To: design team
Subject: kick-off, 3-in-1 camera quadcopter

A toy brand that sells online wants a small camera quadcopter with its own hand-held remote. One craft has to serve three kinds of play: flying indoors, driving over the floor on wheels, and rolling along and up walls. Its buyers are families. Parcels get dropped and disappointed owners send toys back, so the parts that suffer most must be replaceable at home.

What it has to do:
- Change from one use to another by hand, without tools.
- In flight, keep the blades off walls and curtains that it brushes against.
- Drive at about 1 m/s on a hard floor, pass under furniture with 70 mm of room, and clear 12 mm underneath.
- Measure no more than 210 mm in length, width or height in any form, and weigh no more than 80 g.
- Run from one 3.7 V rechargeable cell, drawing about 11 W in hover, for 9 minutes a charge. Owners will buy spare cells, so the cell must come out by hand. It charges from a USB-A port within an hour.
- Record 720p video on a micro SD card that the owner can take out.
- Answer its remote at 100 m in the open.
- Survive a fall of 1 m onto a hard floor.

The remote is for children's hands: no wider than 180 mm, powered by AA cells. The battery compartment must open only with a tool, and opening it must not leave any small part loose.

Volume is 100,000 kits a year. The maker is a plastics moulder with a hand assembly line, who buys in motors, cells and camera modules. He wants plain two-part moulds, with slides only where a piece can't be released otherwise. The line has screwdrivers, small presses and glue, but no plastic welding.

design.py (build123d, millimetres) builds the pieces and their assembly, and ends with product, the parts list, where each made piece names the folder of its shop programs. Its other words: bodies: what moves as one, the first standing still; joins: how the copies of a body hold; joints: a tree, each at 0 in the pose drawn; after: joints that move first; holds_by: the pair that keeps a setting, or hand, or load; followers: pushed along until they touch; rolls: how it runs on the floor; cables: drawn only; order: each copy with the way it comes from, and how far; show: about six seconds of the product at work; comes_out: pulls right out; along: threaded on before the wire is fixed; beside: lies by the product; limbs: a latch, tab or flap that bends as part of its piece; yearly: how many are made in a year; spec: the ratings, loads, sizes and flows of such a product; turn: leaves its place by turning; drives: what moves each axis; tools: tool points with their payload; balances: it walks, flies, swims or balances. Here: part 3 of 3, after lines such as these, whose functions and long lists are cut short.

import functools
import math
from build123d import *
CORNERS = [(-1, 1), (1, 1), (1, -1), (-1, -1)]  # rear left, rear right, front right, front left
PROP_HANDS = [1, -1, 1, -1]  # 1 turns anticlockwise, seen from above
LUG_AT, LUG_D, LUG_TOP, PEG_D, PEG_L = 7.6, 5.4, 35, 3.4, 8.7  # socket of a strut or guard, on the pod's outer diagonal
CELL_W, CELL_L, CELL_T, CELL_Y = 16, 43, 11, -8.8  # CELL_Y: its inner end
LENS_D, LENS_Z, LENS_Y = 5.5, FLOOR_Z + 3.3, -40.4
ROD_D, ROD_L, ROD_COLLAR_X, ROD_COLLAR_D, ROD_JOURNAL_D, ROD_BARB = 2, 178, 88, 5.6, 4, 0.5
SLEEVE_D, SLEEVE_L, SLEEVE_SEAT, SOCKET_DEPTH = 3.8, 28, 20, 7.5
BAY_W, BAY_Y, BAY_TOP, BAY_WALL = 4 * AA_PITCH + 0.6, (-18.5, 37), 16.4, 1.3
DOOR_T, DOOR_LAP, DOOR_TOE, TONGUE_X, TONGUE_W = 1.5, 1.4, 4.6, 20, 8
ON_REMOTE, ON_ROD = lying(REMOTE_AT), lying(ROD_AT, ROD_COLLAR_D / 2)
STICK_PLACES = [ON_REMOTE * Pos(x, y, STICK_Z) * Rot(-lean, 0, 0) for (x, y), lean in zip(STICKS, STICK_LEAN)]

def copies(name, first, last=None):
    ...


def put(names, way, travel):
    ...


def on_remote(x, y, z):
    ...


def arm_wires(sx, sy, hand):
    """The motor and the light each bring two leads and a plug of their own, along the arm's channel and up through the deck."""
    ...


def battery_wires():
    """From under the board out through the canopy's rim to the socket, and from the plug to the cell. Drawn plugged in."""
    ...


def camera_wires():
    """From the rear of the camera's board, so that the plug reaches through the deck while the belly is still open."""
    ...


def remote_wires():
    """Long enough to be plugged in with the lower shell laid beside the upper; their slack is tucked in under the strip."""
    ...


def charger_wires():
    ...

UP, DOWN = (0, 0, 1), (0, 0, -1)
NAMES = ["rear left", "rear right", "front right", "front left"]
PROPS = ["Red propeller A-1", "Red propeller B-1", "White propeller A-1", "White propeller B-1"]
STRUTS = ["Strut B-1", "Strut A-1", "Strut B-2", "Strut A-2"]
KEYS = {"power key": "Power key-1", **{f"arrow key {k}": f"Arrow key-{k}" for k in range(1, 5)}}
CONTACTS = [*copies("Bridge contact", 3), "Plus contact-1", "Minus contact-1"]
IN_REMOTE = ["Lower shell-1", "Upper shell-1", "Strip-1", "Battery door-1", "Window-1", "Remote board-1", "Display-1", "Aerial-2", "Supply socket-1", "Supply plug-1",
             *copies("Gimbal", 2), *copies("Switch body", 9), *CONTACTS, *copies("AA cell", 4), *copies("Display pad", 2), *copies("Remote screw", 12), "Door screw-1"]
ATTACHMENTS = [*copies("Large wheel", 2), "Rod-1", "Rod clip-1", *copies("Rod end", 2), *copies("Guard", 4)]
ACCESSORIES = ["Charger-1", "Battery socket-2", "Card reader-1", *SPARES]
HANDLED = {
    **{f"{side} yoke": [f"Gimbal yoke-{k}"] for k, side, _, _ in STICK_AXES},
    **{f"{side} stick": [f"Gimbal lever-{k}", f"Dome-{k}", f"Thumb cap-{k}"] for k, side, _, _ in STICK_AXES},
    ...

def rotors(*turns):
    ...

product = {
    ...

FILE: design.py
    "tools": [{"on": "Camera-1", "at": [0, LENS_Y, LENS_Z], "payload_kg": 0}],
    "balances": True,
    "rolls": {"along": [0, -1, 0], "wheels": [[f"{name} wheel", f"Small wheel-{k}"] for k, name in enumerate(NAMES, 1)]},
    "beside": [*ATTACHMENTS, *ACCESSORIES, *IN_REMOTE, *[piece for pieces in HANDLED.values() for piece in pieces]],
    # Craft. VBAT: the flight cell, 3.7 V, 3.4 A in hover, 3.2 A of it for the motors, and 8.2 A at most, over the battery plug (9 A), which is the only switch, and two AWG 22 leads.
    #   Motors 1 to 4, 2 A each at most: MOSFETs Q1 to Q4 (5 A) with diodes D1 to D4, the arm plugs J1 to J4 (3 A) and AWG 28 leads.
    #     Pin 1, VBAT, takes the white lead of an anticlockwise motor and the red lead of a clockwise one; pin 2 takes the black or blue lead.
    #     The controller reads each current at a shunt, R31 to R34, and shortens the pulses above 2 A; a rotor that is blocked for 0.3 s stops all four.
    #   Lights 1 to 4, 10 mA each: MOSFET Q5, the light plugs J8 to J11. Camera, 0.15 A: plug J5, with its trigger line.
    #   +3V0: regulator U4 from VBAT, 30 mA, for the controller U1, the gyro and accelerometer U2 and the radio U3 with its aerial.
    #   There are no brakes, encoders or stop button: the gates are pulled low, and the motors stop at zero throttle or without a signal.
    # Remote. VBAT: four AA cells, 6 V, 30 mA, over the supply plug. +3V3: regulator U3, for controller, radio, keys and buzzer.
    #   The controller switches the sticks and the display's bias off when it sleeps.
    "cables": [*[w for corner, hand in zip(CORNERS, PROP_HANDS) for w in arm_wires(*corner, hand)], *battery_wires(), *camera_wires(), *remote_wires(), *charger_wires()],
    "order": [
        {"put": ["Frame-1"]},
        *[put([f"Motor can-{k}", f"Motor shaft-{k}"], UP, 25) for k in range(1, 5)],
        put([*copies("Light", 4), "Cell pad-1"], DOWN, 10),
        put(copies("Foot", 4), DOWN, 8),
        {"group": "flight electronics", "steps": [{"put": ["Flight board-1"]}, put([*copies("Arm socket", 4), *copies("Light socket", 4), "Camera socket-1", "Aerial-1"], UP, 8)]},
        put("@flight electronics", UP, 15),
        put(copies("Small screw", 2), UP, 8),
        put([*copies("Arm plug", 4), *copies("Light plug", 4)], UP, 1.8),
        put("Battery socket-1", UP, 20),  # it comes with the board, on its lead
        {"group": "belly", "steps": [{"put": ["Belly-1"]}, put("Camera-1", UP, 12)]},
        put("@belly", DOWN, 12),  # the camera's plug is passed up through the deck before it closes
        put(copies("Small screw", 6, 9), DOWN, 10),
        put("Camera plug-1", UP, 1.8),
        put("Canopy-1", UP, 18),
        put(copies("Small screw", 3, 5), DOWN, 18),
        put(PROPS, UP, 8),
        *[step for k, (sx, sy) in enumerate(CORNERS, 1) for step in (
            {"group": f"wheel {k}", "steps": [{"put": [STRUTS[k - 1]]}, put(f"Small wheel-{k}", (sx, 0, 0), 16)]},
            {"put": [f"@wheel {k}"], "path": [[0, 0, PEG_L + 0.1], [20 * sx, 20 * sy, 0]]})],
        put("Memory card-1", (1, 0, 0), 22),
        put("Flight cell-1", (0, 1, 0), CELL_L + 5),
        put("Battery plug-1", DOWN, 6),

        {"group": "panel", "steps": [
            {"put": ["Remote board-1"]},
            *[put([f"Switch body-{k}", f"Switch button-{k}"], UP, 12) for k in range(1, 10)],
            *[put([f"Gimbal-{k}", f"Gimbal yoke-{k}", f"Gimbal lever-{k}"], UP, 15) for k in (1, 2)],
            put("Supply socket-1", DOWN, 5),
            put(copies("Display pad", 2), UP, 10),
            put(["Display-1", "Aerial-2"], UP, 10),
            put([*KEYS.values(), "Cross key-1"], UP, 12),
            *[put(f"Dome-{k}", Plane(place).z_dir, 22) for k, place in enumerate(STICK_PLACES, 1)]]},
        {"group": "back", "steps": [{"put": ["Lower shell-1"]}, put(CONTACTS, DOWN, 22)]},
        {"group": "remote", "steps": [
            {"put": ["Upper shell-1"]},
            put("Window-1", DOWN, 15),
            put("@panel", DOWN, 35),
            put(copies("Remote screw", 4), DOWN, 12),
            put("Supply plug-1", DOWN, 10),  # on the leads of the contacts, with the lower shell laid beside
            put("@back", DOWN, 10),
            put("Strip-1", UP, 15),
            put(copies("Remote screw", 5, 12), DOWN, 28),
            put(copies("AA cell", 4), DOWN, 20),
            {"put": ["Battery door-1"], "turn": {"at": on_remote(0, BAY_Y[0] - DOOR_TOE, 0), "axis": [1, 0, 0], "angle": -35}, "from": DOWN, "travel": 12},
            put("Door screw-1", DOWN, 12),
            *[put(f"Thumb cap-{k}", Plane(place).z_dir, 8) for k, place in enumerate(STICK_PLACES, 1)]]},
        put("@remote", UP, 60),
        {"group": "axle", "steps": [{"put": ["Rod-1"]}, put("Rod clip-1", Plane(ON_ROD).x_dir, ROD_L / 2 + SLEEVE_L), put("Rod end-1", Plane(ON_ROD).x_dir, 10), put("Rod end-2", -Plane(ON_ROD).x_dir, 10)]},
        put("@axle", UP, 30),
        put(["Large wheel-1", *copies("Guard", 4), *ACCESSORIES], UP, 30),
        put("Large wheel-2", UP, 30),
    ],
    "show": [
        {"move": {"throttle": 12, **rotors(2, 2, 2, 2)}, "seconds": 1.2},
        {"move": {"elevator": -22, **rotors(6, 6, 8, 8), "roll": -200}, "seconds": 2.4},
        {"move": {"elevator": 22, **rotors(12, 12, 12, 12), "roll": 0}, "seconds": 2.4},
        {"move": {"throttle": -30, "elevator": 0, **rotors(13, 13, 13, 13)}, "seconds": 0.8},
    ],
    "spec": {"grams": 71, "volts": 3.7, "watts": 11.8, "run_hours": 0.15},
}
